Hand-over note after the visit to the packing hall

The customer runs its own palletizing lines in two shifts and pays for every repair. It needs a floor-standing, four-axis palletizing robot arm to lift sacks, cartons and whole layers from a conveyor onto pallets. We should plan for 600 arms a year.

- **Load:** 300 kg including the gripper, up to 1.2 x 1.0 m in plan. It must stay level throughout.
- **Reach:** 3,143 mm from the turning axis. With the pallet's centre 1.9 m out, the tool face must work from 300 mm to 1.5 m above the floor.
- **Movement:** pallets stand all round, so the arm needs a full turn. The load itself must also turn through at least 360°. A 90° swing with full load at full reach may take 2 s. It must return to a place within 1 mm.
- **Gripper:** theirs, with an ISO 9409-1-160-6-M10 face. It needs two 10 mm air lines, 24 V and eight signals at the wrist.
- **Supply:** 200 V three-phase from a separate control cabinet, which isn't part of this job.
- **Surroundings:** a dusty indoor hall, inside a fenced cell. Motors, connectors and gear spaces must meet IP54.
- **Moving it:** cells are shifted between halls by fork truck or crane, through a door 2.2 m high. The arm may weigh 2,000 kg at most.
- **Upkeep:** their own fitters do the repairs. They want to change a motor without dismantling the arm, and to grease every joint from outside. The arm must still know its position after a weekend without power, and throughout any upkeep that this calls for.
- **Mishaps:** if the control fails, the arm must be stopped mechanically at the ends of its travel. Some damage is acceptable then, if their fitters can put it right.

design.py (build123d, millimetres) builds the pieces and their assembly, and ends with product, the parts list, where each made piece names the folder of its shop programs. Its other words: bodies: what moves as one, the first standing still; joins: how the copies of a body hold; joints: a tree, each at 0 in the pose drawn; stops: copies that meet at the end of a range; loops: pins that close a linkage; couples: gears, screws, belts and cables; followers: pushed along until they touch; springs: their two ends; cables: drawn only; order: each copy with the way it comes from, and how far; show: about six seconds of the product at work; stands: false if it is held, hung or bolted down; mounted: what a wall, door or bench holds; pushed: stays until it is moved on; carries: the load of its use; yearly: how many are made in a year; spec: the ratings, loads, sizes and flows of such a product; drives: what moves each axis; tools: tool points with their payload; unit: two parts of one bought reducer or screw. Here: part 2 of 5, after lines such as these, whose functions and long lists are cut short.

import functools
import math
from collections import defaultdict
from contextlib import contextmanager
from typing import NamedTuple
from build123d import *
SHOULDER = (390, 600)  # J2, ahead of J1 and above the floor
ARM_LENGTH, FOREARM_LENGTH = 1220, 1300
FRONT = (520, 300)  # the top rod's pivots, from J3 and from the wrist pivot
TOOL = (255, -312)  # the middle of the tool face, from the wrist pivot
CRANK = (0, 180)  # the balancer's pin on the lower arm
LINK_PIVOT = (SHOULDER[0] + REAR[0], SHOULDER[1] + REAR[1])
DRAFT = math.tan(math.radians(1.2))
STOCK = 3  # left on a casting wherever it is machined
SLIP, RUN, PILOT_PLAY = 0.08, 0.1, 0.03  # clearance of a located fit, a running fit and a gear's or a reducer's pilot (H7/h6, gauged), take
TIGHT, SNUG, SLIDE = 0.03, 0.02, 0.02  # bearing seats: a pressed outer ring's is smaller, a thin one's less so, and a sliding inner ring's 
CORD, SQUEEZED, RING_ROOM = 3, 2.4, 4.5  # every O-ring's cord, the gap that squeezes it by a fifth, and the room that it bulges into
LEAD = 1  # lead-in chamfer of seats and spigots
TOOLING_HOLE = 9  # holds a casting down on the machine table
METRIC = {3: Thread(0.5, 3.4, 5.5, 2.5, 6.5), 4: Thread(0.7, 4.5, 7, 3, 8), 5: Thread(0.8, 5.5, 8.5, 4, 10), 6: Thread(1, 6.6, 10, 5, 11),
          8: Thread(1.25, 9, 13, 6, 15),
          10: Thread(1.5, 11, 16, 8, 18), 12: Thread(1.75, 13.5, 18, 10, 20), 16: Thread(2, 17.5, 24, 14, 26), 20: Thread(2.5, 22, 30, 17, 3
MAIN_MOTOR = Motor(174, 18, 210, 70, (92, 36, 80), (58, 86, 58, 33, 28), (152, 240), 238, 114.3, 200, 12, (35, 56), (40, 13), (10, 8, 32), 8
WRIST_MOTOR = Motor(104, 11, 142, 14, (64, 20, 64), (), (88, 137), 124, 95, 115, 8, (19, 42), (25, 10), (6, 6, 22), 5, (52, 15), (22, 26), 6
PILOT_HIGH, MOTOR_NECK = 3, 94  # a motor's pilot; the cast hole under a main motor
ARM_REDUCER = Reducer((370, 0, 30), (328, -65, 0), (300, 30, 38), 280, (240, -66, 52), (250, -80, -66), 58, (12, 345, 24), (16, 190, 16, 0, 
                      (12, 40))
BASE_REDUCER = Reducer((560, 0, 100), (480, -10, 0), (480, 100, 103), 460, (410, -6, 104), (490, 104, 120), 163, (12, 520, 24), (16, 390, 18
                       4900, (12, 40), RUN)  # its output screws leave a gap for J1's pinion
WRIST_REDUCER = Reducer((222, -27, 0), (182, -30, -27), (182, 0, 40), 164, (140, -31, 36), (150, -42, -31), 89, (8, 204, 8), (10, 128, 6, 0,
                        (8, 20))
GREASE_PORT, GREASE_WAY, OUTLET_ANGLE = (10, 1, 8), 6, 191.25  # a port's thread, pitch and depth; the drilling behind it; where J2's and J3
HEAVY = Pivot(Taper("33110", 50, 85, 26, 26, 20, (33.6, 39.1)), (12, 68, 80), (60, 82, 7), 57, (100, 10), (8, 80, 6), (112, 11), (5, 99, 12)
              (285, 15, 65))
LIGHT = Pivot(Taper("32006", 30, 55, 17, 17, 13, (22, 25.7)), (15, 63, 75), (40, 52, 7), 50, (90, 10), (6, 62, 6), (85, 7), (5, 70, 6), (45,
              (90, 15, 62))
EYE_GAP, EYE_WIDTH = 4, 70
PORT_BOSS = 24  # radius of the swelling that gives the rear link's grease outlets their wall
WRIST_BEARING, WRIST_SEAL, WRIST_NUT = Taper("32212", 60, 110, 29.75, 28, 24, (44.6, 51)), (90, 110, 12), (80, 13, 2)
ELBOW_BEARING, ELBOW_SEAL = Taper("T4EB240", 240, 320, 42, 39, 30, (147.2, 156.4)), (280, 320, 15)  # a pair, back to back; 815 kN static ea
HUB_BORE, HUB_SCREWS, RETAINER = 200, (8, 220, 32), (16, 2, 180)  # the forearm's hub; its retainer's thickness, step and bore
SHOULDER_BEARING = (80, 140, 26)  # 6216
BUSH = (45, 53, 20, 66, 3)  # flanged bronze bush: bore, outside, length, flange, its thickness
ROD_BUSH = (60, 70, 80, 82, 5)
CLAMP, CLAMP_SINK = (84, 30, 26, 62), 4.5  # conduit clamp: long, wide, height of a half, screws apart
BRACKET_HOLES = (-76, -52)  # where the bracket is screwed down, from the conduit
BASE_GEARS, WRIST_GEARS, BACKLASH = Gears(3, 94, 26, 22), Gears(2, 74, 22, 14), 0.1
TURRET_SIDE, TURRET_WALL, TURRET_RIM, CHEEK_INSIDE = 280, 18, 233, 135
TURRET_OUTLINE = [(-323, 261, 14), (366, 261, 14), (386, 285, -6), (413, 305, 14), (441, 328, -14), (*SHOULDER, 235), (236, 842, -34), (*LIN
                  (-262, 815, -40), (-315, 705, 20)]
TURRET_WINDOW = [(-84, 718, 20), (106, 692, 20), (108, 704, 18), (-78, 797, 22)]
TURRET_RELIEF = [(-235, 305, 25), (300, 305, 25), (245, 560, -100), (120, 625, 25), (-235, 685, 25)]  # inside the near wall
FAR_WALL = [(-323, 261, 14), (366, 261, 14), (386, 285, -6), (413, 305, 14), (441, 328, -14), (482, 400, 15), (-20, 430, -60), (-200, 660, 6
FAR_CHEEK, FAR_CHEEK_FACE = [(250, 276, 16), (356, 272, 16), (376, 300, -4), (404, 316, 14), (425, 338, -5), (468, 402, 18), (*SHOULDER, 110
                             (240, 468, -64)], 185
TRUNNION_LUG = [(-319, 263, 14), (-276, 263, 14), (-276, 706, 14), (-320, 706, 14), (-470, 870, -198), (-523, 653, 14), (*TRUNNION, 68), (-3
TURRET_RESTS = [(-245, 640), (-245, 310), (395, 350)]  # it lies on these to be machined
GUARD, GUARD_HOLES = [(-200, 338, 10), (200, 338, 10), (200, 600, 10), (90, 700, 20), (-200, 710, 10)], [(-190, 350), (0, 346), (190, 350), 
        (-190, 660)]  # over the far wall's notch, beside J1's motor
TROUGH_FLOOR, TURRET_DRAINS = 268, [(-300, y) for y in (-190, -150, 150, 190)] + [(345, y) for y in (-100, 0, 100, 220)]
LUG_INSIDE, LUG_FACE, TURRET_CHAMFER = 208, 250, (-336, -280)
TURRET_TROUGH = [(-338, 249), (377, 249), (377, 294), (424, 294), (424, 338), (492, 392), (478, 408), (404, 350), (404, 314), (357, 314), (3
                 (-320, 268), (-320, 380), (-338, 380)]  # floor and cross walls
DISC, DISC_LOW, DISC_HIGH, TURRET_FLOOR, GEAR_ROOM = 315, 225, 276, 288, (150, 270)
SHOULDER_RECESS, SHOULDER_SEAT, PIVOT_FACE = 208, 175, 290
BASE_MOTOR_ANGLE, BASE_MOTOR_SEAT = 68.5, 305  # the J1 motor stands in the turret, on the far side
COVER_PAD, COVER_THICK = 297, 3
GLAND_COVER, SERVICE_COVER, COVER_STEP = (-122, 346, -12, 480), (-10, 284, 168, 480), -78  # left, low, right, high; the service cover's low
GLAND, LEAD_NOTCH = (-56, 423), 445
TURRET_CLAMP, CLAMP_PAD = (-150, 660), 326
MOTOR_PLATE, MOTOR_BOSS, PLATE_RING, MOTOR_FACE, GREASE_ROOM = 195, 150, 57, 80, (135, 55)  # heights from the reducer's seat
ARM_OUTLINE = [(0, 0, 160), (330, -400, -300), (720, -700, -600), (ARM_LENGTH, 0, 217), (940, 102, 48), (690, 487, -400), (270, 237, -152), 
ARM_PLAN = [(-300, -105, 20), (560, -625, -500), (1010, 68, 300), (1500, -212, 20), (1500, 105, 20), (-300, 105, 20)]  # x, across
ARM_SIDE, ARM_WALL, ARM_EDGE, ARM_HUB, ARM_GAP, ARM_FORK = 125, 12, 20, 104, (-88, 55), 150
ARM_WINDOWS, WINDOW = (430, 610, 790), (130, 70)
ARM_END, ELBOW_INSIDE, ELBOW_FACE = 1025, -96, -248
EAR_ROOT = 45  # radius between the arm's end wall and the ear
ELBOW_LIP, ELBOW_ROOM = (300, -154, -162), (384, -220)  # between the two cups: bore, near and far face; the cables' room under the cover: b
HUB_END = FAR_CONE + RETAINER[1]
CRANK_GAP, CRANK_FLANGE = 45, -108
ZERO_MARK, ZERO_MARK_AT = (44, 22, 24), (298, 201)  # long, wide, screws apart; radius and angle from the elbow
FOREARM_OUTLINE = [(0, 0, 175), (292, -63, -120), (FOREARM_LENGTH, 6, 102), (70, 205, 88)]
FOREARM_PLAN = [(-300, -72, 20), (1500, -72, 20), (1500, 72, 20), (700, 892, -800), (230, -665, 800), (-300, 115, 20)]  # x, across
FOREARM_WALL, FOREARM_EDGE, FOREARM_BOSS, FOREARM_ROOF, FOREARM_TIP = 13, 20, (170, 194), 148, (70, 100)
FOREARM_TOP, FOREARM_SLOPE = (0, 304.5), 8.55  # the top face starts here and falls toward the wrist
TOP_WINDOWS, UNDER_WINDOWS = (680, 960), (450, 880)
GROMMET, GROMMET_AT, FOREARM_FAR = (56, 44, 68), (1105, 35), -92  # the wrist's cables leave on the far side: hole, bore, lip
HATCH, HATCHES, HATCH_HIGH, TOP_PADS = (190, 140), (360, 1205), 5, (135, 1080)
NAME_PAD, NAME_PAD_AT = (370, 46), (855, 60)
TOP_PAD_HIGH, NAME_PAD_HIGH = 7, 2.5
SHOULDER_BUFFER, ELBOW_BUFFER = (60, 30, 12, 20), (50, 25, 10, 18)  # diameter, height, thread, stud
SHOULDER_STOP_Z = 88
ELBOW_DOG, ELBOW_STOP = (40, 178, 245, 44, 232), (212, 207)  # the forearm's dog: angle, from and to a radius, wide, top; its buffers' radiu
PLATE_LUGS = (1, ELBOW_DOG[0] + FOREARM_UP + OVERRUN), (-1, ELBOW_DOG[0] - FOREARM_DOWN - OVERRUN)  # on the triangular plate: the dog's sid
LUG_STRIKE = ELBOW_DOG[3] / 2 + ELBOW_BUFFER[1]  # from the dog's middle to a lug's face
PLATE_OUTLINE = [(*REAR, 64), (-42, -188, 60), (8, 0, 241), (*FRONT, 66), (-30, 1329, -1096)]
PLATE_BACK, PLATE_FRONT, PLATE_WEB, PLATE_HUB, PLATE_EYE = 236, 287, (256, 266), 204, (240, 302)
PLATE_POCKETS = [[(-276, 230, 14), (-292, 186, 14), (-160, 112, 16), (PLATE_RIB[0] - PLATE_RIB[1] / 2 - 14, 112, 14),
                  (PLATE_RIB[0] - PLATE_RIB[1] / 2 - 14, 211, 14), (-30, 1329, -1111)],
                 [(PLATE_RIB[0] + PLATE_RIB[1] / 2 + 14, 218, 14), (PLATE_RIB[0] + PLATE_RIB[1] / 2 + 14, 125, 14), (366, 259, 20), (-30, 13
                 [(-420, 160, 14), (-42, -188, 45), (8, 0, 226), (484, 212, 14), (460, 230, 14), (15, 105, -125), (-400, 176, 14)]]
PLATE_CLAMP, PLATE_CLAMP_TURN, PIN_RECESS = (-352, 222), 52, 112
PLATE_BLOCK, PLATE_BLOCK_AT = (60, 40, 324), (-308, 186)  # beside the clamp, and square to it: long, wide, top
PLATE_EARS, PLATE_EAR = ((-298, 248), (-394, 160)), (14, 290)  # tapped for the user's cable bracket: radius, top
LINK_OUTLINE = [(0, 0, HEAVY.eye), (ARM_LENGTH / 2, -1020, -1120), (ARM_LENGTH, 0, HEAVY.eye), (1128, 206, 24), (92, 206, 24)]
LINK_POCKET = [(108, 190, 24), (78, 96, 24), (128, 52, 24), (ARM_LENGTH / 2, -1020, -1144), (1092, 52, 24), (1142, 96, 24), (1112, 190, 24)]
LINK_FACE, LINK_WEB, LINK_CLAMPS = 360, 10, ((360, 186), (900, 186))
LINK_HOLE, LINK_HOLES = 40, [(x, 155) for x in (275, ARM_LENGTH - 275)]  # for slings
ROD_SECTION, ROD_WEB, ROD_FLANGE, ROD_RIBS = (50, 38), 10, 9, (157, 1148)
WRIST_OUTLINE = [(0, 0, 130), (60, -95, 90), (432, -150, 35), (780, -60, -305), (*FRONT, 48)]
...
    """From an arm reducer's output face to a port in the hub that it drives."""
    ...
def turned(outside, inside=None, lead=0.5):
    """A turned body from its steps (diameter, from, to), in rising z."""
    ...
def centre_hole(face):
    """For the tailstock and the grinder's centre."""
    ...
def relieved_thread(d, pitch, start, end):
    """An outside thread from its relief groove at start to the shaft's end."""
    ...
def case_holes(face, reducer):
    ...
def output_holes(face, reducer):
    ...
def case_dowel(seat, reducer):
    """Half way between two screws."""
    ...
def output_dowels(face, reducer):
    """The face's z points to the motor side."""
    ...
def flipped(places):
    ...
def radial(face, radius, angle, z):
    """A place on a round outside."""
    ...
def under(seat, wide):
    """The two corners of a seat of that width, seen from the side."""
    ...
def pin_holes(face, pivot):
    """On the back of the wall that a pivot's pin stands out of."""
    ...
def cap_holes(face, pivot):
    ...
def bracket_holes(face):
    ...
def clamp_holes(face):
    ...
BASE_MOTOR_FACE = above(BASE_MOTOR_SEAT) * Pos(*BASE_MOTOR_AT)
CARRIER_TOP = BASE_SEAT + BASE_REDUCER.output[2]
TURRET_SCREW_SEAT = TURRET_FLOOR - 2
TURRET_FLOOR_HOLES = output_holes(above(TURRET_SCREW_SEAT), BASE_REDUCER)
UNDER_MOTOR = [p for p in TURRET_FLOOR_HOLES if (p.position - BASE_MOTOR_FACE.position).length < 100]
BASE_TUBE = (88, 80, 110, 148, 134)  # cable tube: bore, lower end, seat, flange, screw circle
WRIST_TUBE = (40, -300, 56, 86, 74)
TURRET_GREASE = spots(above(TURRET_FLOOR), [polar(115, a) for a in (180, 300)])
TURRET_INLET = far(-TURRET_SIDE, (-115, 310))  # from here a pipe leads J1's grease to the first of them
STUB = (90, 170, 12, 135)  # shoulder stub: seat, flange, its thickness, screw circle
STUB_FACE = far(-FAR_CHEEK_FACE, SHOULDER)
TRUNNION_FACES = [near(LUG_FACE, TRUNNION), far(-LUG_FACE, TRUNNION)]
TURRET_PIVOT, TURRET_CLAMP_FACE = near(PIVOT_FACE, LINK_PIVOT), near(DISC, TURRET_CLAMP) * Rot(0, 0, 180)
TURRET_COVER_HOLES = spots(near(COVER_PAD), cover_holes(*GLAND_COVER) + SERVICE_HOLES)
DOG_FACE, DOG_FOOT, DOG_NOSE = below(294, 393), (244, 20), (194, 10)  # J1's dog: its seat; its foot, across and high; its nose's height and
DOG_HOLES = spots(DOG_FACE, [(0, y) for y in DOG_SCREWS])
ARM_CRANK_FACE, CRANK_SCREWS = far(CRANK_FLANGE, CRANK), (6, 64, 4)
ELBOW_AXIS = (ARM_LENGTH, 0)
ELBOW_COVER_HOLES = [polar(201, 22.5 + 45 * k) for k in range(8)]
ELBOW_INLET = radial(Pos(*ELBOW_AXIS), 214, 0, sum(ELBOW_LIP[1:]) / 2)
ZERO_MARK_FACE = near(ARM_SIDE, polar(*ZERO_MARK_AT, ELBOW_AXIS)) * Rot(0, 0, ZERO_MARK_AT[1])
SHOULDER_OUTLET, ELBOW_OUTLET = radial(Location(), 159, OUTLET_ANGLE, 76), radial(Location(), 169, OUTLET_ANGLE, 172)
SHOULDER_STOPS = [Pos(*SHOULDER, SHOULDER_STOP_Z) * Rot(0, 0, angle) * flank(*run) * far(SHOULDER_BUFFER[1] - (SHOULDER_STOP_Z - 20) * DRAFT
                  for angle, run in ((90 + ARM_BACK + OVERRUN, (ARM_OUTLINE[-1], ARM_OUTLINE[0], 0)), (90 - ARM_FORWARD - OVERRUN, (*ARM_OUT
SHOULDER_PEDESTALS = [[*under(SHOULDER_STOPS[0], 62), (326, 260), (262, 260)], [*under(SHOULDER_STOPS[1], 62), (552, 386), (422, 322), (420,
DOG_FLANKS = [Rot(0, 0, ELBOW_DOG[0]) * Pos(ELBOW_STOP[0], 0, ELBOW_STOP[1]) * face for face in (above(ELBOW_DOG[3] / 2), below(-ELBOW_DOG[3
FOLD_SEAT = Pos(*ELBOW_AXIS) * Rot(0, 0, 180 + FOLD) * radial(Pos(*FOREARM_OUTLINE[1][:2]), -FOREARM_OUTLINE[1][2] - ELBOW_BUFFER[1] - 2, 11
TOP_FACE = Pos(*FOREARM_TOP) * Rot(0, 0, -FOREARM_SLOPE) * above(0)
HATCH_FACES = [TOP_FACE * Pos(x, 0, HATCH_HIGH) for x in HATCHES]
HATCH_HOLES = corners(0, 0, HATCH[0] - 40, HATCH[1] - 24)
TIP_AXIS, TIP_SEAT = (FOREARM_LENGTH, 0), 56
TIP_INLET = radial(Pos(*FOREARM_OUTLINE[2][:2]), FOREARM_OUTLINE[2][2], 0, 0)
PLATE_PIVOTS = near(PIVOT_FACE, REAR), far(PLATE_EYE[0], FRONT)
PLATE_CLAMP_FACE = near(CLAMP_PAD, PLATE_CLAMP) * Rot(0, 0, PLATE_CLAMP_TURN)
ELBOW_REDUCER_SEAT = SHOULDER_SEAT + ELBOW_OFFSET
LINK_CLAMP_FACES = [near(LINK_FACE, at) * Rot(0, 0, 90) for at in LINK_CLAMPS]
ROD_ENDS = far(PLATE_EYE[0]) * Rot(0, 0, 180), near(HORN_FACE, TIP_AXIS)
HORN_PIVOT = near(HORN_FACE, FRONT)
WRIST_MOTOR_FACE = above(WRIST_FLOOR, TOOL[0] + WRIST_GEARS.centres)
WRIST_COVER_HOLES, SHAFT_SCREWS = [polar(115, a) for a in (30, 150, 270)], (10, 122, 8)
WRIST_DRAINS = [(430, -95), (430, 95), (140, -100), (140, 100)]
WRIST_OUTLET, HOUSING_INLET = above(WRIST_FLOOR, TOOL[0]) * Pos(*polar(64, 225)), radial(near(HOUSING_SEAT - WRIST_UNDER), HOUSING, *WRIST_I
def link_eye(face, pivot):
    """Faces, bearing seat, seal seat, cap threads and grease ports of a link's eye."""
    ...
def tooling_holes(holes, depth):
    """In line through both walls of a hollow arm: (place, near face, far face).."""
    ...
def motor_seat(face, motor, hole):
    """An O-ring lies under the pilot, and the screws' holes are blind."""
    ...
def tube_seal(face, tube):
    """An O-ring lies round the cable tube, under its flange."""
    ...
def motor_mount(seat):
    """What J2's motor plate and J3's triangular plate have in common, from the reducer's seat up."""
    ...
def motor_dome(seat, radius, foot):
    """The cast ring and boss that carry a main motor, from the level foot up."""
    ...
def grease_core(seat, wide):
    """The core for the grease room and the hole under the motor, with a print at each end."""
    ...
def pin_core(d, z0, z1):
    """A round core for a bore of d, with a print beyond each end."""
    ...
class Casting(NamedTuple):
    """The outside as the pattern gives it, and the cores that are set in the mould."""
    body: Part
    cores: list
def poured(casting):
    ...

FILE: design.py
# ================================================================ turret
def turret_casting():
    inside, (chamfer_from, chamfer_to) = TURRET_SIDE - TURRET_WALL, TURRET_CHAMFER
    chamfers = [prism([(chamfer_from - 40, side * (LUG_FACE - 23)), (chamfer_to + 20, side * (TURRET_SIDE + 11)),
                       (chamfer_from - 40, side * (TURRET_SIDE + 11))], -1000, 0).rotate(Axis.X, 90) for side in (-1, 1)]
    relief, pilot = slab(TURRET_RELIEF, LUG_INSIDE - 20, inside, edges=(0, 8)), BASE_REDUCER.output[0] / 2 - STOCK
    with BuildPart() as body:
        add(slab(TURRET_OUTLINE, CHEEK_INSIDE, TURRET_SIDE, edges=(0, 9), grow=2))
        add(prism(oblong(100, 600, 1400, 900, 10), 100, TURRET_RIM) - prism([(*SHOULDER, 229), (700, 400, 30), (700, 900, 30), (330, 900, 30)], 90, 300),
            mode=Mode.SUBTRACT)
        add(relief, mode=Mode.SUBTRACT)
        add(slab(FAR_WALL, -TURRET_SIDE, -inside, -inside, edges=(9, 0)))
        add([prism(TURRET_TROUGH, -inside - 4, inside + 4), prism(oblong(-2, 0, 32, DOG_FOOT[0] + 4, 10), -2, STOCK).moved(DOG_FACE)])
        add([prism(outline, SHOULDER_STOP_Z - 32, CHEEK_INSIDE + 5) for outline in SHOULDER_PEDESTALS])
        add([prism(oblong(-302, 485, 72, 460, 12), *sorted((side * (LUG_FACE - 12), side * (inside + 2)))) for side in (-1, 1)])
        add(chamfers, mode=Mode.SUBTRACT)
        add([slab(TRUNNION_LUG, LUG_INSIDE, LUG_FACE - 4, edges=(4, 6)), slab(TRUNNION_LUG, 4 - LUG_FACE, -LUG_INSIDE, -LUG_INSIDE, edges=(6, 4))])
        add([spun((0, -6), (66, -6), (60, STOCK), (0, STOCK)).moved(face) for face in TRUNNION_FACES])
        add([boss(62, -20, STOCK).moved(TURRET_PIVOT), boss(56, -6, STOCK).moved(TURRET_PIVOT * far(-HEAVY.seat))])
        add(slab(oblong(350, 835, 80, 42, 8), CHEEK_INSIDE + 25, TURRET_SIDE - 30, edges=(4, 4)))  # zeroing pad on the shoulder
        add([boss(20, 4 - TURRET_SIDE, -DISC).moved(Pos(*at)) for at in TURRET_RESTS])
        add(prism(oblong(LINK_PIVOT[0], LINK_PIVOT[1] + 57, 46, 24, 3), TURRET_RIM, TURRET_SIDE - 9))  # it stands on this while its underside is machined
        add(prism(FAR_CHEEK, -FAR_CHEEK_FACE + 20, -CHEEK_INSIDE))
        add(boss(90, -24, STOCK).moved(STUB_FACE))
        add(prism([(CHEEK_INSIDE + 5, 300), (inside + 2, 300), (inside + 2, 365), (FAR_CHEEK_FACE - 22, 500), (CHEEK_INSIDE + 5, 500)], 382,
                  402).rotate(Axis.Y, 90))
        add(spun((0, DISC_LOW), (DISC, DISC_LOW), (DISC, DISC_HIGH - 6), (DISC - 3, DISC_HIGH - 3), (228, DISC_HIGH + 2), (222, TURRET_FLOOR), (0, TURRET_FLOOR)).moved(above(0)))
        add([prism(oblong(0, 0, MAIN_MOTOR.square + 2, MAIN_MOTOR.square + 2, 12), -30, STOCK).moved(BASE_MOTOR_FACE),
             disc(BASE_TUBE[3] + 2, -4, STOCK).moved(above(TURRET_FLOOR))])
        left, low, right, high = GLAND_COVER[0], SERVICE_COVER[1], *SERVICE_COVER[2:]
        add(slab([(left + 6, GLAND_COVER[1] + 6, 6), (COVER_STEP - 6, GLAND_COVER[1] - 6, -6), (COVER_STEP + 6, low + 6, 6), (right - 6, low + 6, 6),
                  (right - 6, high - 6, 6), (left + 6, high - 6, 6)], TURRET_SIDE - 6, COVER_PAD))
        add(slab(oblong(sum(BRACKET_HOLES) / 2, 0, 66, 34, 14), -49, 0, edges=(0, 2)).moved(TURRET_CLAMP_FACE))
        add(slab(TURRET_WINDOW, TURRET_RIM - 5, TURRET_SIDE + 5, TURRET_SIDE + 5), mode=Mode.SUBTRACT)
        add(spun((0, SHOULDER_SEAT + STOCK), (SHOULDER_RECESS - 6.5, SHOULDER_SEAT + STOCK), (SHOULDER_RECESS - 2.5, SHOULDER_SEAT + STOCK + 4),
                 (SHOULDER_RECESS, TURRET_SIDE - 3), (SHOULDER_RECESS + 4, TURRET_SIDE + 1), (0, TURRET_SIDE + 1)).moved(Pos(*SHOULDER)), mode=Mode.SUBTRACT)
        add(slab(oblong(80, 385, 116, 130, 20), inside - 5, COVER_PAD + 5, COVER_PAD + 5), mode=Mode.SUBTRACT)  # service opening
        add(slab(oblong(125, LEAD_NOTCH - 14, 120, 34, 8), TURRET_SIDE - 2, COVER_PAD + 5, COVER_PAD + 5), mode=Mode.SUBTRACT)
        add(slab(oblong(*GLAND, 66, 66, 30), inside - 5, COVER_PAD + 5, COVER_PAD + 5), mode=Mode.SUBTRACT)
        rooms = [disc(ARM_REDUCER.body[0] - 2 * STOCK, 100, SHOULDER_SEAT + 10).moved(Pos(*SHOULDER)), disc(STUB[0] - 2 * STOCK, -70, 10).moved(STUB_FACE),
                 spun((262, 200), (300, 200), (300, 250), (294, 256), (268, 256), (262, 250)).moved(above(0)),
                 spun((0, 200), (pilot, 200), (pilot, CARRIER_TOP - STOCK), (GEAR_ROOM[0], CARRIER_TOP - STOCK), (GEAR_ROOM[0], GEAR_ROOM[1] - 4),
                      (GEAR_ROOM[0] - 4, GEAR_ROOM[1]), (BASE_TUBE[2] / 2 - STOCK, GEAR_ROOM[1]), (BASE_TUBE[2] / 2 - STOCK, 300), (0, 300)).moved(above(0)),
                 disc(MOTOR_NECK, -105, 9).moved(BASE_MOTOR_FACE)]
        add(rooms, mode=Mode.SUBTRACT)
    with BuildPart() as jacket:  # one core fills the room between the walls and goes round the floor
        add(slab(oblong(40, 570, 1280, 840, 60), -inside, TURRET_RIM, 0))
        add([slab(oblong(25, 210, 800, 120, 20), -345, 345, 0), relief])
    return Casting(body.part, [jacket.part - body.part])

def make_turret():
    with BuildPart() as turret:
        poured(turret_casting())
        bore(below(DISC_LOW), BASE_REDUCER.output[0], CARRIER_TOP - DISC_LOW, 2 * GEAR_ROOM[0] - 2)
        skim_pad(DOG_FACE * Pos(2, 0), 32, DOG_FOOT[0] + 12)
        skim(above(TURRET_FLOOR), BASE_TUBE[3] + 6, BASE_TUBE[2] - 10)
        bore(above(TURRET_FLOOR), BASE_TUBE[2], TURRET_FLOOR - GEAR_ROOM[1] + 1, BASE_TUBE[2])
        tube_seal(above(TURRET_FLOOR), BASE_TUBE)
        skim_pad(BASE_MOTOR_FACE, MAIN_MOTOR.square + 8, MAIN_MOTOR.square + 8)
        motor_seat(BASE_MOTOR_FACE, MAIN_MOTOR, MOTOR_NECK - 4)
        skim(near(SHOULDER_SEAT, SHOULDER), ARM_REDUCER.flange[0] + 8, ARM_REDUCER.body[0] - 10)
        bore(near(SHOULDER_SEAT, SHOULDER), ARM_REDUCER.body[0], SHOULDER_SEAT - CHEEK_INSIDE + 1, ARM_REDUCER.body[0])
        skim(STUB_FACE, 188, STUB[0] - 10)
        bore(STUB_FACE, STUB[0], FAR_CHEEK_FACE - CHEEK_INSIDE + 1, STUB[0])
        skim(TURRET_PIVOT, 132)
        skim(TURRET_PIVOT * far(-HEAVY.seat), 118)
        bore(TURRET_PIVOT, HEAVY.seal[0], HEAVY.seat + 1, cored=False)
        for face in TRUNNION_FACES:
            skim(face, 134)
            bore(face, TRUNNION_SEAT, LUG_FACE - LUG_INSIDE + 1, cored=False)
        clearance, seat = METRIC[16].clearance, METRIC[16].counterbore
        for places, level in ((UNDER_MOTOR, BASE_MOTOR_SEAT), ([p for p in TURRET_FLOOR_HOLES if p not in UNDER_MOTOR], TURRET_FLOOR)):
            places, sink = lifted(places, level - TURRET_SCREW_SEAT), level - TURRET_SCREW_SEAT
            drilled(places, clearance, level - CARRIER_TOP + 1)
            counterbored(places, seat, sink) if level == BASE_MOTOR_SEAT else back_bore(places, seat, sink, clearance, (17, 5, 8), fit=False)
        dowel_holes(flipped(output_dowels(above(CARRIER_TOP), BASE_REDUCER)) + case_dowel(near(SHOULDER_SEAT, SHOULDER), ARM_REDUCER), ARM_REDUCER.dowel)
        tapped(ring(above(TURRET_FLOOR), BASE_TUBE[4], 4, 22.5), 6, 12)
        tapped(TURRET_GREASE, 10, TURRET_FLOOR - GEAR_ROOM[1], through=True, holds=True, pitch=1)
        tapped(spots(far(-TURRET_SIDE), [(x, -y) for x, y in GUARD_HOLES]), 6, 12)
        tapped([TURRET_INLET], 10, TURRET_WALL, through=True, pitch=1)
        tapped(case_holes(near(SHOULDER_SEAT, SHOULDER), ARM_REDUCER), 12, 26)
        tapped(ring(STUB_FACE, STUB[3], 6), 12, 24)
        tapped(pin_holes(TURRET_PIVOT, HEAVY), 8, 18)
        tapped([p for face in TRUNNION_FACES for p in ring(face, *TRUNNION_SCREWS[1:])], TRUNNION_SCREWS[0], 15)
        tapped(TURRET_COVER_HOLES, 6, 13, holds=True, drill_on=COVER_PAD - TURRET_SIDE + TURRET_WALL + 3)
        tapped(bracket_holes(TURRET_CLAMP_FACE), 8, 18, holds=True, drill_on=DISC - TURRET_SIDE + TURRET_WALL + 3)
        drilled(spots(above(TROUGH_FLOOR), TURRET_DRAINS), TOOLING_HOLE, 20, holds=True)
        tapped(DOG_HOLES, 16, 20, through=True)
        tapped(SHOULDER_STOPS, SHOULDER_BUFFER[2], SHOULDER_BUFFER[3] + 3)
    return turret.part


def make_motor_plate():
    back = ARM_REDUCER.flange[2]
    with BuildPart() as plate:
        poured(Casting(motor_dome(0, MOTOR_PLATE, back - STOCK), [grease_core(0, GREASE_ROOM[0] + 0.5)]))
        skim(far(back), 2 * MOTOR_PLATE + 8, 2 * GREASE_ROOM[0] - 4)
        motor_mount(0)
    return plate.part


# ================================================================ lower arm
def lower_arm_casting():
    fold_pad = slab([(*p, 3) for p in (*under(FOLD_SEAT * near(-3) * Rot(0, 0, -90), ELBOW_BUFFER[0]), (1012, -120), (960, -138))], -28, 28, 0)
    with BuildPart() as body:
        add([limb(ARM_OUTLINE, ARM_PLAN, ARM_EDGE), fold_pad])
        add(spun((0, -40), (211.5, -40), (210.5, STOCK), (0, STOCK)).moved(far(ELBOW_FACE, ELBOW_AXIS)))
        add([boss(84, -10, STOCK).moved(far(-ARM_SIDE)), slab(oblong(0, 0, ZERO_MARK[0] + 4, ZERO_MARK[1] + 4, 4), -12, 0).moved(ZERO_MARK_FACE)])
    with BuildPart() as core:
        add(limb(ARM_OUTLINE, ARM_PLAN, ARM_EDGE, ARM_WALL))
        add([prism(oblong(-50, 0, 2 * (ARM_FORK + 85), 700, 10), -300, 300), prism(oblong(ARM_END + 230, 0, 500, 700, 10), ELBOW_INSIDE - 24, 300),
             prism(oblong(ARM_END + 290, 0, 500, 700, 10), -300, 0),
             spun((0, -300), (214, -300), (214, ELBOW_ROOM[1] - 6), (198, ELBOW_ROOM[1] + 12), (198, 0), (0, 0)).moved(Pos(*ELBOW_AXIS))], mode=Mode.SUBTRACT)
        add(prism(oblong(ARM_FORK + 20, -6, 90, 140, 30), ARM_GAP[0] + 3, ARM_GAP[1] - 3))
        add(slab(oblong(ARM_FORK - 190, 30, 380, 500, 30), *ARM_GAP, 0, edges=(12, 12)))  # the fork between the shoulder lugs
        add([boss(44, -50, 0, 4).moved(face) for face in (far(CRANK_GAP, CRANK), near(-CRANK_GAP, CRANK))], mode=Mode.SUBTRACT)
        add([prism(oval(x, 0, *WINDOW), 60, 175).moved(below(0)) for x in ARM_WINDOWS])
        add([pin_core(156, 0, ARM_SIDE), pin_core(SHOULDER_BEARING[1] - 12, -ARM_SIDE, -1)])
        ear = prism([(ARM_END + 2 + EAR_ROOT, ELBOW_INSIDE - 2 + EAR_ROOT, EAR_ROOT), (ARM_END + 460, -135, 10), (ARM_END + 460, 160, 10),
                     (ARM_END + 5, 160, 10)], -300, 300)
        add((slab(oblong(ARM_END + 225, 0, 450, 520, 20), -150, 150, 0) & ear.rotate(Axis.X, 90)) - fold_pad
            - boss(178, -150, ELBOW_INSIDE, 3).moved(Pos(*ELBOW_AXIS)))  # the ear is thickest at its root, where the rear link's pull bends it most
        seat, lip, (room, floor) = ELBOW_BEARING.od / 2 - STOCK, ELBOW_LIP[0] / 2, ELBOW_ROOM
        add(spun((0, ELBOW_INSIDE + 5), (seat + 8, ELBOW_INSIDE + 5), (seat, ELBOW_INSIDE - 8), (seat, ELBOW_LIP[1] + STOCK), (lip, ELBOW_LIP[1] + STOCK),
                 (lip, ELBOW_LIP[2] - STOCK), (seat, ELBOW_LIP[2] - STOCK), (seat, floor), (room / 2, floor), (room / 2, ELBOW_FACE - STOCK),
                 (room / 2 - 1.5, ELBOW_FACE - 40), (0, ELBOW_FACE - 40)).moved(Pos(*ELBOW_AXIS)))
        add(prism([(975, -214), (1002, -214), (1026, -238), (1060, -238), (1060, floor), (1046, floor), (1005, -183), (975, -183)], -32, 32).rotate(Axis.X,
                90))  # cable way to the elbow
    return Casting(body.part, [core.part])


def make_lower_arm():
    output = SHOULDER_SEAT + ARM_REDUCER.output[1]
    with BuildPart() as arm:
        poured(lower_arm_casting())
        skim(near(ARM_HUB), ARM_REDUCER.body[0] + 10, 146, high=ARM_SIDE - ARM_HUB + 6)
        bore(near(ARM_HUB), ARM_REDUCER.output[0], ARM_HUB - output, 146, cored=False)
        skim(far(-ARM_SIDE), 174, 116)
        bore(far(-ARM_SIDE), SHOULDER_BEARING[1] - TIGHT, SHOULDER_BEARING[2] + 2, SHOULDER_BEARING[1] - 20, cored=False)
        bore(far(-ARM_SIDE, CRANK), 82, ARM_SIDE + CRANK_FLANGE, cored=False, fit=False)
        bore(ARM_CRANK_FACE, BUSH[0], 1 - CRANK_GAP - CRANK_FLANGE, cored=False)
        bore(near(ARM_SIDE, CRANK), BUSH[0], ARM_SIDE - CRANK_GAP + 1, cored=False)
        skim(far(ELBOW_FACE, ELBOW_AXIS), 430, ELBOW_ROOM[0] - 4)
        bore(far(ELBOW_ROOM[1], ELBOW_AXIS), ELBOW_BEARING.od - TIGHT, ELBOW_LIP[2] - ELBOW_ROOM[1], ELBOW_LIP[0] - 4)
        back_bore([near(ELBOW_INSIDE, ELBOW_AXIS)], ELBOW_BEARING.od - TIGHT, ELBOW_INSIDE - ELBOW_LIP[1], ELBOW_LIP[0], (63, 10, 32))
        tooling_holes([((195, -35), ARM_SIDE, -ARM_SIDE), ((195, 45), ARM_SIDE, -ARM_SIDE), ((985, 62), ARM_SIDE, -232),
                       ((985, -62), ARM_SIDE, -232)], 90)
        tapped(ring(ARM_CRANK_FACE, *CRANK_SCREWS[1:]), CRANK_SCREWS[0], 14)
        tapped(output_holes(near(output), ARM_REDUCER), 16, 30)
        dowel_holes(output_dowels(near(output), ARM_REDUCER), ARM_REDUCER.dowel)
        grease_outlet(near(output), SHOULDER_OUTLET)
        grease_port([ELBOW_INLET], ELBOW_INLET.position.X - ARM_LENGTH - ELBOW_LIP[0] / 2 + 1)
        tapped(spots(far(ELBOW_FACE, ELBOW_AXIS), ELBOW_COVER_HOLES), 6, 12)
        tapped([FOLD_SEAT], ELBOW_BUFFER[2], ELBOW_BUFFER[3] + 3)
        tapped(ring(ZERO_MARK_FACE, ZERO_MARK[2], 2), 4, 8)
    return arm.part


# ================================================================ forearm
def forearm_casting():
    (boss_r, boss_z), hub, (angle, inner, outer, wide, top) = FOREARM_BOSS, ELBOW_BEARING.bore / 2, ELBOW_DOG
    with BuildPart() as body:
        add(limb(FOREARM_OUTLINE, FOREARM_PLAN, FOREARM_EDGE))
        add([boss(boss_r - 2, 100, boss_z + STOCK, 3), boss(ELBOW_SEAL[0] / 2 - 2, FOREARM_FAR + 5, FOREARM_FAR - STOCK), boss(hub + STOCK, FOREARM_FAR, HUB_END - STOCK)])
        add([slab(oblong(x, 0, long, wide + 2 * (ELBOW_STOP[1] - ELBOW_BUFFER[0] / 2 - 100) * DRAFT, 4), 100, z).rotate(Axis.Z, angle)
             for x, long, z in (((inner + outer) / 2, outer - inner + 4, top), (inner, 60, boss_z - 4))])
        add([boss(FOREARM_TIP[0], 0, side * (FOREARM_TIP[1] + STOCK)).moved(Pos(*TIP_AXIS)) for side in (-1, 1)])
        add(slab(oblong(0, 0, *NAME_PAD, 8), -4, NAME_PAD_HIGH, edges=(0, 1.5)).moved(near(-FOREARM_FAR, NAME_PAD_AT) * Rot(0, 0, -FOREARM_SLOPE)))
        add([prism(oblong(0, 0, *HATCH, 12), -HATCH_HIGH - 8, 0).moved(face) for face in HATCH_FACES])
        add([slab(oblong(x, 0, 40, 2 * TOP_PAD_HIGH, 5), -wide, wide, 0, edges=(3, 3)).moved(Pos(*FOREARM_TOP) * Rot(0, 0, -FOREARM_SLOPE))
             for x, wide in zip(TOP_PADS, (85, 70))])
    with BuildPart() as core:
        add(limb(FOREARM_OUTLINE, FOREARM_PLAN, FOREARM_EDGE, FOREARM_WALL))
        add(disc(2 * FOREARM_TIP[0] - 4, -150, 150).moved(Pos(*TIP_AXIS)), mode=Mode.SUBTRACT)
        add(spun((0, 90), (150, 90), (150, FOREARM_ROOF + 12, 6), (0, FOREARM_ROOF + 12)))
        # The hub goes on as a tube to the near wall, thickening toward the riser
        add([spun((0, -100), (hub + 4, -100), (hub + 8, 100), (hub + 14, 130), (hub + 14, 170), (0, 170)),
             prism(oblong(180, 0, 150, 16, 5), 85, 170).rotate(Axis.Z, angle), prism(oblong(140, 0, 70, 16, 5), 140, 170).rotate(Axis.Z, OUTLET_ANGLE),
             prism(oblong(205, 35, 190, 90, 10), -7, 7),
             prism(oblong(FOREARM_LENGTH + 80, TIP_INLET.position.Y, 50, 24, 5), -12, 12)], mode=Mode.SUBTRACT)
        add(spun((0, HUB_END - 40), (HUB_BORE / 2 - 2, HUB_END - 40), (HUB_BORE / 2, HUB_END - STOCK), (HUB_BORE / 2, 110), (HUB_BORE / 2 + 6, 130),
                 (HUB_BORE / 2 + 6, FOREARM_ROOF), (72, FOREARM_ROOF), (72, boss_z + STOCK), (70, boss_z + 40), (0, boss_z + 40)))
        add(disc(70, 90, hub + 18).moved(radial(Location(), 0, 50, -10)))  # the cables' way out of the tube
        add([prism(oval(x, 0, *WINDOW), -40, 45).moved(TOP_FACE) for x in TOP_WINDOWS])
        add([prism(oval(x, 0, *WINDOW), -245, -160).moved(TOP_FACE) for x in UNDER_WINDOWS])
        for face in HATCH_FACES:
            add(prism(oblong(0, 0, HATCH[0] - 70, HATCH[1] - 50, 20), -50, 5).moved(face))
            add((slab(oblong(0, 16, HATCH[0] + 6, 48, 8), -HATCH[1] / 2 - 5, HATCH[1] / 2 + 5, 0) & prism(oblong(0, 50, 400, 100, 1), -200,
                    200)).moved(face * Rot(90, 0, 0)))
    return Casting(body.part, [core.part, pin_core(WRIST_BEARING.od - 8, -FOREARM_TIP[1], FOREARM_TIP[1]).moved(Pos(*TIP_AXIS))])


def make_forearm():
    boss_r, boss_z = FOREARM_BOSS
    output = ELBOW_REDUCER_SEAT + ARM_REDUCER.output[1]
    with BuildPart() as arm:
        poured(forearm_casting())
        skim(near(boss_z), 2 * boss_r + 6, 140)
        bore(near(boss_z), ARM_REDUCER.output[0], boss_z - output, 140, cored=False)
        skim(far(HUB_END), ELBOW_BEARING.bore + 12, HUB_BORE - 4)
        skim(far(FOREARM_FAR), ELBOW_SEAL[0] + 0.6, spigot=ELBOW_BEARING.bore - SLIDE, high=FOREARM_FAR - HUB_END + 1)
        for face in (near(FOREARM_TIP[1], TIP_AXIS), far(-FOREARM_TIP[1], TIP_AXIS)):
            skim(face, 2 * FOREARM_TIP[0] + 6, 92)
            bore(face, WRIST_BEARING.od - TIGHT, FOREARM_TIP[1] - TIP_SEAT, 92, cored=False)
        bore(far(FOREARM_FAR, GROMMET_AT), GROMMET[0], FOREARM_WALL + 3, cored=False, fit=False)
        tooling_holes([((130, 225), 135, FOREARM_FAR), ((30, 235), 135, FOREARM_FAR), ((FOREARM_LENGTH - 98, -25), 92, FOREARM_FAR)], 40)
        tapped(output_holes(near(output), ARM_REDUCER), 16, output - FOREARM_ROOF, through=True)
        dowel_holes(output_dowels(near(output), ARM_REDUCER), ARM_REDUCER.dowel)
        grease_outlet(near(output), ELBOW_OUTLET)
        grease_port([TIP_INLET], FOREARM_OUTLINE[2][2] - 45)
        tapped(ring(far(HUB_END), *HUB_SCREWS[1:]), HUB_SCREWS[0], 23)
        tapped(DOG_FLANKS[:1], ELBOW_BUFFER[2], ELBOW_DOG[3], through=True)
        tapped([p for face in HATCH_FACES for p in spots(face, HATCH_HOLES)], 6, HATCH_HIGH + FOREARM_WALL + 1, through=True)
        tapped([p for x in TOP_PADS for p in spots(TOP_FACE * near(TOP_PAD_HIGH), [(x, y) for y in (-56, -30, 30, 56)])], 10,
               TOP_PAD_HIGH + FOREARM_WALL + 1, through=True)  # for the user's equipment
    return arm.part


# ================================================================ triangular plate and links
def plate_casting():
    seat = ELBOW_REDUCER_SEAT
    with BuildPart() as body:
        add(slab(PLATE_OUTLINE, PLATE_BACK, PLATE_FRONT, sum(PLATE_WEB) / 2, edges=(4, 5)))
        add([slab(pocket, PLATE_WEB[1], PLATE_FRONT + 2, PLATE_FRONT + 2, edges=(9, 0)) for pocket in PLATE_POCKETS], mode=Mode.SUBTRACT)
        add([slab(pocket, PLATE_BACK - 2, PLATE_WEB[0], edges=(0, 9)) for pocket in PLATE_POCKETS], mode=Mode.SUBTRACT)
        add(motor_dome(seat, PLATE_HUB - 2, sum(PLATE_WEB) / 2))
        add(spun((PLATE_HUB - 10, PLATE_WEB[1] - 2), (PLATE_HUB + 9, PLATE_WEB[1] - 2), (PLATE_HUB - 3, PLATE_WEB[1] + 14),
                 (PLATE_HUB - 10, PLATE_WEB[1] + 14)))
        add(boss(PLATE_HUB - 2, sum(PLATE_WEB) / 2, PLATE_BACK + 2))
        for side, angle in PLATE_LUGS:  # J3's stops
            lug = [(ELBOW_STOP[0] + x, side * (LUG_STRIKE + y), 5) for x, y in ((-20, 5), (20, 5), (-2, 43), (-20, 43))][::side]
            add(slab(lug, ELBOW_STOP[1] - ELBOW_BUFFER[0] / 2, PLATE_WEB[0] + 4, PLATE_WEB[0] + 4, grow=0.7).rotate(Axis.Z, angle))
        add([boss(57, -12, STOCK).moved(PLATE_PIVOTS[0]), boss(57, -12, STOCK).moved(PLATE_PIVOTS[0] * far(-HEAVY.seat))])
        add(boss(63, PLATE_FRONT - 8, PLATE_EYE[1], 4).moved(Pos(*FRONT)))
        add(slab(oblong(0, 0, CLAMP[0], CLAMP[1] + 4, 14), PLATE_WEB[1] - CLAMP_PAD - 2, 0, edges=(0, 2)).moved(PLATE_CLAMP_FACE))
        add(slab(oblong(0, 0, *PLATE_BLOCK[:2], 6), PLATE_WEB[1] - 2, PLATE_BLOCK[2], edges=(0, 3), grow=1).moved(Pos(*PLATE_BLOCK_AT) * Rot(0, 0, PLATE_CLAMP_TURN)))
        add([boss(PLATE_EAR[0], PLATE_WEB[1] - 2, PLATE_EAR[1]).moved(Pos(*at)) for at in PLATE_EARS])
    return Casting(body.part, [grease_core(seat, ARM_REDUCER.flange[0] / 2 + 6)])


def make_triangular_plate():
    seat = ELBOW_REDUCER_SEAT
    with BuildPart() as plate:
        poured(plate_casting())
        skim(far(seat + ARM_REDUCER.flange[2]), ARM_REDUCER.flange[0] + 6, 2 * GREASE_ROOM[0] - 4)
        motor_mount(seat)
        dowel_holes(flipped(case_dowel(near(seat + ARM_REDUCER.flange[2]), ARM_REDUCER)), ARM_REDUCER.dowel)
        skim(PLATE_PIVOTS[0], 122)
        skim(PLATE_PIVOTS[0] * far(-HEAVY.seat), 122)
        bore(PLATE_PIVOTS[0] * far(-HEAVY.seat), HEAVY.seal[0], HEAVY.seat + 1, cored=False)
        skim(PLATE_PIVOTS[1], 104, high=PLATE_EYE[0] - PLATE_BACK + 1)
        bore(near(PLATE_EYE[1], FRONT), PIN_RECESS, PLATE_EYE[1] - PLATE_EYE[0] - LIGHT.seat, cored=False, fit=False)
        bore(PLATE_PIVOTS[1], LIGHT.seal[0], LIGHT.seat + 1, cored=False)
        drilled(spots(near(PLATE_FRONT), [(-440, 240), (425, 282)]), TOOLING_HOLE, PLATE_FRONT - PLATE_BACK + 1, holds=True)
        tapped(pin_holes(PLATE_PIVOTS[0], HEAVY), 8, 18)
        tapped(pin_holes(PLATE_PIVOTS[1], LIGHT), 6, 15)
        tapped(clamp_holes(PLATE_CLAMP_FACE), 6, 14)
        tapped(spots(near(PLATE_EAR[1]), PLATE_EARS), 8, 14)
        drilled([near(PLATE_FRONT, polar(228, ZERO_MARK_AT[1] + 90))], 3, 1)  # the zero mark's dot
    return plate.part


def make_rear_link():
    back, ends = PIVOT_FACE + EYE_GAP, [near(PIVOT_FACE), near(PIVOT_FACE, ELBOW_AXIS)]
    with BuildPart() as body:
        add(slab(LINK_OUTLINE, back + 3, LINK_FACE, LINK_FACE - LINK_WEB + 1, edges=(4, 8)))
        add(slab(LINK_POCKET, back, LINK_FACE - LINK_WEB, edges=(0, 8)), mode=Mode.SUBTRACT)
        add([boss(LINK_HOLE / 2, LINK_FACE - LINK_WEB + 1 + way, LINK_FACE - LINK_WEB + 1).moved(Pos(*at)) for at in LINK_HOLES for way in (-12, 12)], mode=Mode.SUBTRACT)
        add([boss(HEAVY.eye - 6, 30, z).moved(end) for end in ends for z in (EYE_GAP - STOCK, EYE_GAP + EYE_WIDTH + STOCK)])
        add([boss(PORT_BOSS, 50, EYE_GAP + EYE_WIDTH + STOCK).moved(end * Pos(*polar(HEAVY.eye - PORT_BOSS - 0.5, HEAVY.ports[0]))) for end in ends])
    with BuildPart() as link:
        poured(Casting(body.part, [pin_core(HEAVY.seal[1], 0, EYE_WIDTH + 8).moved(end) for end in ends]))
        for end in ends:
            link_eye(end, HEAVY)
        tapped([p for face in LINK_CLAMP_FACES for p in bracket_holes(face)], 8, LINK_WEB, through=True, holds=True)
    return link.part

def make_top_rod():
    middle, (deep, wide) = HORN_FACE + EYE_GAP + EYE_WIDTH / 2, ROD_SECTION
    bays = list(zip((62, *(x + 12 for x in ROD_RIBS)), (*(x - 12 for x in ROD_RIBS), FOREARM_LENGTH - 62)))
    with BuildPart() as body:
        add(slab([(0, 0, 40), (95, -125, -100), (FOREARM_LENGTH - 95, -125, -100), (FOREARM_LENGTH, 0, 40), (FOREARM_LENGTH - 95, 125, -100), (95, 125, -100)],
                 middle - wide / 2, middle + wide / 2, middle, edges=(3, 3)))
        for start, end in bays:
            bay = oblong((start + end) / 2, 0, end - start, deep - 2 * ROD_FLANGE, 8)
            add([slab(bay, middle + ROD_WEB / 2, middle + wide, middle + wide, edges=(5, 0)), slab(bay, middle - wide, middle - ROD_WEB / 2, edges=(0, 5))],
                mode=Mode.SUBTRACT)
        add([boss(LIGHT.eye - 0.5, middle, middle + side * (EYE_WIDTH / 2 + STOCK)).moved(Pos(x, 0)) for x in (0, FOREARM_LENGTH) for side in (-1, 1)])
    with BuildPart() as rod:
        poured(Casting(body.part, [pin_core(LIGHT.seal[1], 0, EYE_WIDTH + 8).moved(end) for end in ROD_ENDS]))
        for end in ROD_ENDS:
            link_eye(end, LIGHT)
    return rod.part


# ================================================================ wrist
def wrist_casting():
    gear_room = WRIST_UNDER + 26
    with BuildPart() as body:
        add(slab(WRIST_OUTLINE, WRIST_INSIDE, WRIST_NEAR, edges=(5, 8)))
        add(slab(WRIST_WINDOW, WRIST_INSIDE - 5, WRIST_NEAR + 5, WRIST_NEAR + 5), mode=Mode.SUBTRACT)
        add(slab(WRIST_EAR, WRIST_FAR, -WRIST_INSIDE, -WRIST_INSIDE, edges=(8, 5)))
        add([boss(WRIST_BOSS[0], WRIST_NEAR - 12, WRIST_BOSS[1] + STOCK), boss(WRIST_BOSS[0], WRIST_FAR + 12, -WRIST_BOSS[1] - STOCK)])
        add([boss(72, side * (WRIST_INSIDE + 4), side * WRIST_HUB, 5)
             for side in (-1, 1)] + [boss(45, WRIST_INSIDE + 4, HORN_FACE - LIGHT.seat - STOCK).moved(Pos(*FRONT))])
        add([boss(d / 2 - STOCK - 1, side * (WRIST_BOSS[1] + 5), side * (SHAFT_SEAT + STOCK)) for side, d in zip((1, -1), WRIST_RECESSES)], mode=Mode.SUBTRACT)
        add([slab([(*a, 13), (*b, 13)], WRIST_NEAR - 6, WRIST_NEAR + 3) for a, b in WRIST_PADS])
        add(prism([(118, WRIST_UNDER + 2), (455, WRIST_UNDER + 2), (455, WRIST_DECK), (118, WRIST_DECK)], -WRIST_INSIDE - 8, WRIST_INSIDE + 8))
        add([prism(oblong(0, 0, *HOUSING_FLANGE[:2], 12), -33, STOCK).moved(below(WRIST_UNDER, TOOL[0])),
             disc(2 * HOUSING, -20, STOCK).moved(below(WRIST_UNDER, TOOL[0])),
             disc(HOUSING_PILOT[0] + 2 * STOCK, 0, HOUSING_PILOT[1]).moved(below(WRIST_UNDER, TOOL[0]))])
        add([prism(oblong(TOOL[0] + 42, 0, 226, 126, 12), -35, STOCK).moved(above(WRIST_FLOOR)), disc(186, -35, -12).moved(above(WRIST_FLOOR, TOOL[0]))])
        brace = prism(WRIST_BRACE, -600, -400) - prism(WRIST_BRACE_HOLE, -610, -390)
        add((prism(WRIST_FRONT, -200, 200) & brace.rotate(Axis.Y, -90)).solids())
        add([disc(160, -10, gear_room - WRIST_UNDER).moved(above(WRIST_UNDER, TOOL[0])),
             disc(56, -10, 70).moved(above(WRIST_UNDER, TOOL[0] + WRIST_GEARS.centres))], mode=Mode.SUBTRACT)
        add([disc(WRIST_SEAL[0] - 2 * STOCK, -200, 200)], mode=Mode.SUBTRACT)
    with BuildPart() as jacket:  # one core fills the fork and goes round the floor
        add(slab(oblong(220, 70, 780, 620, 50), -WRIST_INSIDE - 5, WRIST_INSIDE + 5, 0))
        add([slab(oblong(TOOL[0], WRIST_UNDER - 15, 330, 80, 12), -190, 190, 0), pin_core(WRIST_SEAL[0], -WRIST_BOSS[1], WRIST_BOSS[1])])
    return Casting(body.part, [jacket.part - body.part])


def make_wrist_frame():
    with BuildPart() as frame:
        poured(wrist_casting())
        skim(near(WRIST_BOSS[1]), 2 * WRIST_BOSS[0] + 6, WRIST_RECESSES[0] - 12)
        bore(near(WRIST_BOSS[1]), WRIST_RECESSES[0], WRIST_BOSS[1] - SHAFT_SEAT, 80, fit=False)
        bore(near(SHAFT_SEAT), WRIST_SEAL[0], SHAFT_SEAT - WRIST_HUB + 1, WRIST_SEAL[0])
        skim(far(-WRIST_BOSS[1]), 2 * WRIST_BOSS[0] + 6, WRIST_RECESSES[1] - 12)
        bore(far(-WRIST_BOSS[1]), WRIST_RECESSES[1], WRIST_BOSS[1] - SHAFT_SEAT, 80, fit=False)
        bore(far(-SHAFT_SEAT), WRIST_SEAL[0], SHAFT_SEAT - WRIST_HUB + 1, WRIST_SEAL[0])
        skim(HORN_PIVOT, 104)
        skim(HORN_PIVOT * far(-LIGHT.seat), 104)
        bore(HORN_PIVOT, LIGHT.seal[0], LIGHT.seat + 1, cored=False)
        skim(below(WRIST_UNDER, TOOL[0]), 384, spigot=HOUSING_PILOT[0] - PILOT_PLAY, high=HOUSING_PILOT[1] + 1)
        face_groove(below(WRIST_UNDER, TOOL[0]), HOUSING_RING)
        skim_pad(above(WRIST_FLOOR, TOOL[0] + 42), 232, 132)
        bore(above(WRIST_FLOOR, TOOL[0]), WRIST_TUBE[2], 30, cored=False)
        tube_seal(above(WRIST_FLOOR, TOOL[0]), WRIST_TUBE)
        motor_seat(WRIST_MOTOR_FACE, WRIST_MOTOR, 54)
        tapped(spots(near(WRIST_NEAR + 3), WRIST_PADS[0]), 8, WRIST_NEAR + 3 - WRIST_INSIDE, through=True, holds=True)
        tapped(spots(near(WRIST_NEAR + 3), WRIST_PADS[1]) + spots(near(WRIST_NEAR), [(349, WRIST_PADS[1][0][1])]), 8, 14)
        drilled([near(WRIST_NEAR, (455, 245))], 6.6, WRIST_NEAR - WRIST_INSIDE + 1, holds=True)
        tapped(spots(near(WRIST_BOSS[1]), WRIST_COVER_HOLES) + spots(far(-WRIST_BOSS[1]), WRIST_COVER_HOLES), 6, 14)
        tapped(ring(near(SHAFT_SEAT), *SHAFT_SCREWS[1:]), SHAFT_SCREWS[0], 24)
        tapped(pin_holes(HORN_PIVOT, LIGHT), 6, 15)
        tapped(spots(below(WRIST_UNDER, TOOL[0]), HOUSING_SCREWS), 10, 23)
        tapped([far(WRIST_FAR, at) for at in AIR_PORTS], PIPE_THREAD[0], -WRIST_FAR - WRIST_INSIDE, through=True, pitch=PIPE_THREAD[1])
        tapped([far(WRIST_FAR, SIGNAL_PORT)], 20, -WRIST_FAR - WRIST_INSIDE, through=True, pitch=1.5)
        tapped(ring(above(WRIST_FLOOR, TOOL[0]), WRIST_TUBE[4], 3, 180), 5, 13)
        dowel_holes([above(WRIST_UNDER, TOOL[0]) * far(0, HOUSING_DOWEL)], WRIST_REDUCER.dowel)
        tapped([WRIST_OUTLET], 10, 29, through=True, pitch=1)
        drilled(spots(above(WRIST_DECK), WRIST_DRAINS), TOOLING_HOLE, WRIST_DECK - WRIST_UNDER, holds=True)
    return frame.part


def make_wrist_housing():
    """z = 0 is its top face, which lies against the wrist frame."""
    long, wide, thick = HOUSING_FLANGE
    low, seat = HOUSING_LOW - WRIST_UNDER, HOUSING_SEAT - WRIST_UNDER
    flange, pilot = WRIST_REDUCER.flange, WRIST_REDUCER.pilot
    roof = seat + pilot[2] + SQUEEZED - STOCK
    with BuildPart() as body:
        add([boss(HOUSING - 2, STOCK, low - STOCK), slab(oblong(0, 0, long, wide, 12), -thick, STOCK, STOCK, edges=(3, 0))])
    core = spun((0, low - 40), (flange[0] / 2 - 3, low - 40), (flange[0] / 2 - 1, low - STOCK), (flange[0] / 2 - 1, seat - STOCK),
                (pilot[0] / 2 - STOCK, seat - STOCK), (pilot[0] / 2 - STOCK, roof, 3), (52, roof), (52, STOCK), (51, 30), (0, 30))
    with BuildPart() as housing:
        poured(Casting(body.part, [core]))
        for side in (-1, 1):
            skim_pad(near(0, (0, side * wide / 4)), 2 * HOUSING + 8, wide / 2 + 24)
        bore(near(0), HOUSING_PILOT[0], HOUSING_PILOT[1] + 1, 100, cored=False)
        skim(far(low), 2 * HOUSING + 6, flange[0] - 8)
        bore(far(low), flange[0] + 4, seat - low, pilot[0] - 10, fit=False)
        bore(far(seat), pilot[0], pilot[2] + SQUEEZED, 100)
        drilled(spots(far(-thick), HOUSING_SCREWS), METRIC[10].clearance, thick + STOCK + 1, holds=True)
        counterbored(spots(far(-thick), HOUSING_SCREWS), HOUSING_WASHER[1] + 2, HOUSING_WASHER[2])
        tapped(case_holes(far(seat), WRIST_REDUCER), 8, 20)
        dowel_holes([near(0, HOUSING_DOWEL)], WRIST_REDUCER.dowel)
        dowel_holes(flipped(case_dowel(near(seat), WRIST_REDUCER)), WRIST_REDUCER.dowel)
        grease_port([HOUSING_INLET], HOUSING - pilot[0] / 2 + 1)
    return housing.part


# ================================================================ balancer; its axis is z, its trunnions lie along x
DRUM_TRUNNIONS = [Rot(0, side * 90, 0) * near(DRUM_FLAT) for side in (-1, 1)]
DRUM_COVER_HOLES = [polar(177, 30 + 60 * k) for k in range(6)]


def drum_casting():
    (rear, rear_r), (step, step_r), (front, front_r), (nose, nose_r), wall = DRUM_REAR, DRUM_STEP, DRUM_FRONT, DRUM_NOSE, DRUM_WALL
    bore_r = ROD_BUSH[1] / 2 - STOCK
    with BuildPart() as body:
        add(spun((0, rear - STOCK), (rear_r - 0.5, rear - STOCK, 8), (rear_r, rear + 14), (step_r, step, 3), (step_r - 7, step + 4, 3), (front_r, front, 14),
                 (nose_r + 3, front + 22, 20), (nose_r, nose + STOCK), (0, nose + STOCK)))
        rib = prism([(nose_r - 10, front), (front_r - 22, front - 4), (nose_r - 10, nose - 25)], -9, 9).rotate(Axis.X,
                90) & prism([(-7.5, front - 5), (7.5, front - 5), (4.5, nose), (-4.5, nose)], 0, front_r).moved(Plane.YZ.location)
        add([rib.rotate(Axis.Z, a) for a in range(0, 360, 60)])
        add(slab(oblong(0, DRUM_EYE[0] - 20, 34, 41, 8), rear + 14, DRUM_EYE[1] + 24, edges=(0, 6)))
    seats = [((outside + SEAT_PLAY) / 2 + lead, SPRING_SEAT + SEAT_LEVELS[size] - SEAT_STEP * lead) for size, (outside, _, _) in SPRINGS.items() for lead in (1, 0)]
    core = spun((0, rear - 60), (DRUM_BORE - 2, rear - 60), (DRUM_BORE, rear - STOCK), (DRUM_BORE, rear + 22), (rear_r - wall - 1, rear + 50, 10),
                (step_r - wall, step - 25, 10), (step_r - 7 - wall, step + 20, 10), (DRUM_BORE, SPRING_SEAT - 2 * SEAT_STEP), *seats,
                (bore_r, seats[-1][1]), (bore_r, nose + STOCK), (bore_r - 1, nose + 40), (0, nose + 40))
    pads = [spun((0, 10), (52, 10), (38, DRUM_BORE - DRUM_FLAT), (0, DRUM_BORE - DRUM_FLAT)).moved(face) for face in DRUM_TRUNNIONS]
    return Casting(body.part, [core.cut(*pads)])


def make_balancer_drum():
    with BuildPart() as drum:
        poured(drum_casting())
        skim(near(DRUM_NOSE[0]), 2 * DRUM_NOSE[1] + 6, ROD_BUSH[1] - 10)
        bore(near(DRUM_NOSE[0]), ROD_BUSH[1], ROD_BUSH[2], ROD_BUSH[1] - 2 * STOCK - 1)
        skim(far(DRUM_REAR[0]), 2 * DRUM_REAR[1] + 6, 2 * DRUM_BORE - 4)
        for face in DRUM_TRUNNIONS:
            skim(face, BUSH[3] + 6, high=6)
            bore(face, BUSH[1], DRUM_FLAT - DRUM_BORE + 4, cored=False)
        drilled(ring(near(DRUM_FRONT[0] + 20), 280, 6, 30), TOOLING_HOLE, 45, holds=True)  # they also vent the drum
        tapped(spots(far(DRUM_REAR[0]), DRUM_COVER_HOLES), 6, 12)
        tapped([radial(Location(), DRUM_EYE[0], 90, DRUM_EYE[1])], 12, 22)
    return drum.part


def make_piston():
    """z = 0 is the face that the rod's shoulder lies on.."""
    d, hub, deep = PISTON
    steps = [((outside - SEAT_PLAY) / 2 - wire - lead, PISTON_SEAT + SEAT_LEVELS[size] + SEAT_STEP * lead) for size, (outside, wire, _) in SPRINGS.items()
             for lead in (0, 1)]
    body = spun((0, -deep), (d / 2, -deep), (d / 2 - 1, PISTON_SEAT), *steps, (33, 0), (32, STOCK), (0, STOCK))
    with BuildPart() as piston:
        poured(Casting(body, []))
        skim(near(0), 70)
        bore(far(-deep), PISTON_WASHER[1] + 4, deep - hub, cored=False, fit=False)
        bore(near(0), 40, hub + 1, cored=False)
        drilled(ring(near(0), 110, 4), TOOLING_HOLE, deep + 1, holds=True)  # they also let the air through
    return piston.part


def make_rod_eye():
    """The pin's axis is z."""
    radius, wide, shank = ROD_EYE
    with BuildPart() as body:
        add(slab([(0, 0, radius), (-95, 110, -78), (-shank + 6, 26, 6), (-shank + 6, -26, 6), (-95, -110, -78)], -32, 32, 0, edges=(5, 5)))
        add([boss(radius - 5, 0, side * (wide / 2 + STOCK)) for side in (-1, 1)])
    with BuildPart() as eye:
        poured(Casting(body.part, [pin_core(BUSH[1], -wide / 2 - 4, wide / 2 + 4)]))
        for face in (near(wide / 2), far(-wide / 2)):
            skim(face, 2 * radius, BUSH[1] - 10)
            bore(face, BUSH[1], wide / 2 + 1, BUSH[1])
        tapped([Pos(-shank, 0) * Rot(0, -90, 0)], ROD_THREAD[0], ROD_THREAD[2] + 4, pitch=ROD_THREAD[1])
    return eye.part


# ================================================================ turned pieces
def pivot_pin(pivot, sink):
    (flange, thick), (start, end, tip), bearing, pitch = pivot.flange, pivot.stack, pivot.bearing, pivot.nut[2]
    with BuildPart() as pin:
        turned([(flange, -pivot.seat - thick, -pivot.seat), (pivot.seal[0] - SLIP, -pivot.seat, start), (bearing.bore, start, tip)], lead=LEAD)
        relieved_thread(bearing.bore, pitch, end - 2 * pitch - 1, tip)
        centre_hole(near(tip))
        screw_holes(lifted(pin_holes(Location(), pivot), thick), pivot.flange_screws[0], thick + 1, sink)
    return pin.part


def make_link_pin():
    return pivot_pin(HEAVY, 0)


def make_rod_pin():
    return pivot_pin(LIGHT, 6)


def pivot_cap(pivot, sink):
    (d, thick), (_, end, tip), (angle, _, outlet) = pivot.cap, pivot.stack, pivot.ports
    bearing, mouth = pivot.bearing, EYE_GAP + EYE_WIDTH
    cup, top = end - bearing.width + bearing.cup, mouth + thick
    with BuildPart() as cap:
        turned([(bearing.od - 0.1, cup, mouth), (d, mouth, top)], [(pivot.seal[1], cup, tip + 2), (0, tip + 2, top)])
        screw_holes(lifted(cap_holes(Location(), pivot), thick), pivot.cap_screws[0], thick + 1, sink)
        drilled([radial(Location(), bearing.od / 2, angle, outlet)], 4, 4)  # lets the grease out to the eye's plug
    return cap.part


def make_link_cap():
    return pivot_cap(HEAVY, 0)


def make_rod_cap():
    return pivot_cap(LIGHT, 4.5)


def cup_spacer(pivot):
    """Stands between the two cups.."""
    bearing, (start, end, _) = pivot.bearing, pivot.stack
    with BuildPart() as spacer:
        turned([(bearing.od - 0.2, start + bearing.width, end - bearing.width)],
               [(2 * bearing.track[0] + 3, start + bearing.width, end - bearing.width)])
    return spacer.part


def make_link_spacer():
    return cup_spacer(HEAVY)


def make_rod_spacer():
    return cup_spacer(LIGHT)


CONE_BACK, SLEEVE_END = TIP_SEAT + WRIST_BEARING.width, -WRIST_FAR + 8
SHAFT_END = SLEEVE_END + WRIST_NUT[1] + 1


def make_wrist_shaft():
    """z points to the far side.."""
    flange, thick = SHAFT_FLANGE
    with BuildPart() as shaft:
        turned([(flange, -SHAFT_SEAT - thick, -SHAFT_SEAT), (WRIST_SEAL[0] - SLIP, -SHAFT_SEAT, -CONE_BACK),
                (WRIST_BEARING.bore, -CONE_BACK, SHAFT_END)], lead=LEAD)
        relieved_thread(WRIST_BEARING.bore, WRIST_NUT[2], SLEEVE_END - 6, SHAFT_END)
        centre_hole(near(SHAFT_END))
        screw_holes(ring(far(-SHAFT_SEAT - thick), *SHAFT_SCREWS[1:]), SHAFT_SCREWS[0], thick + 1)
    return shaft.part
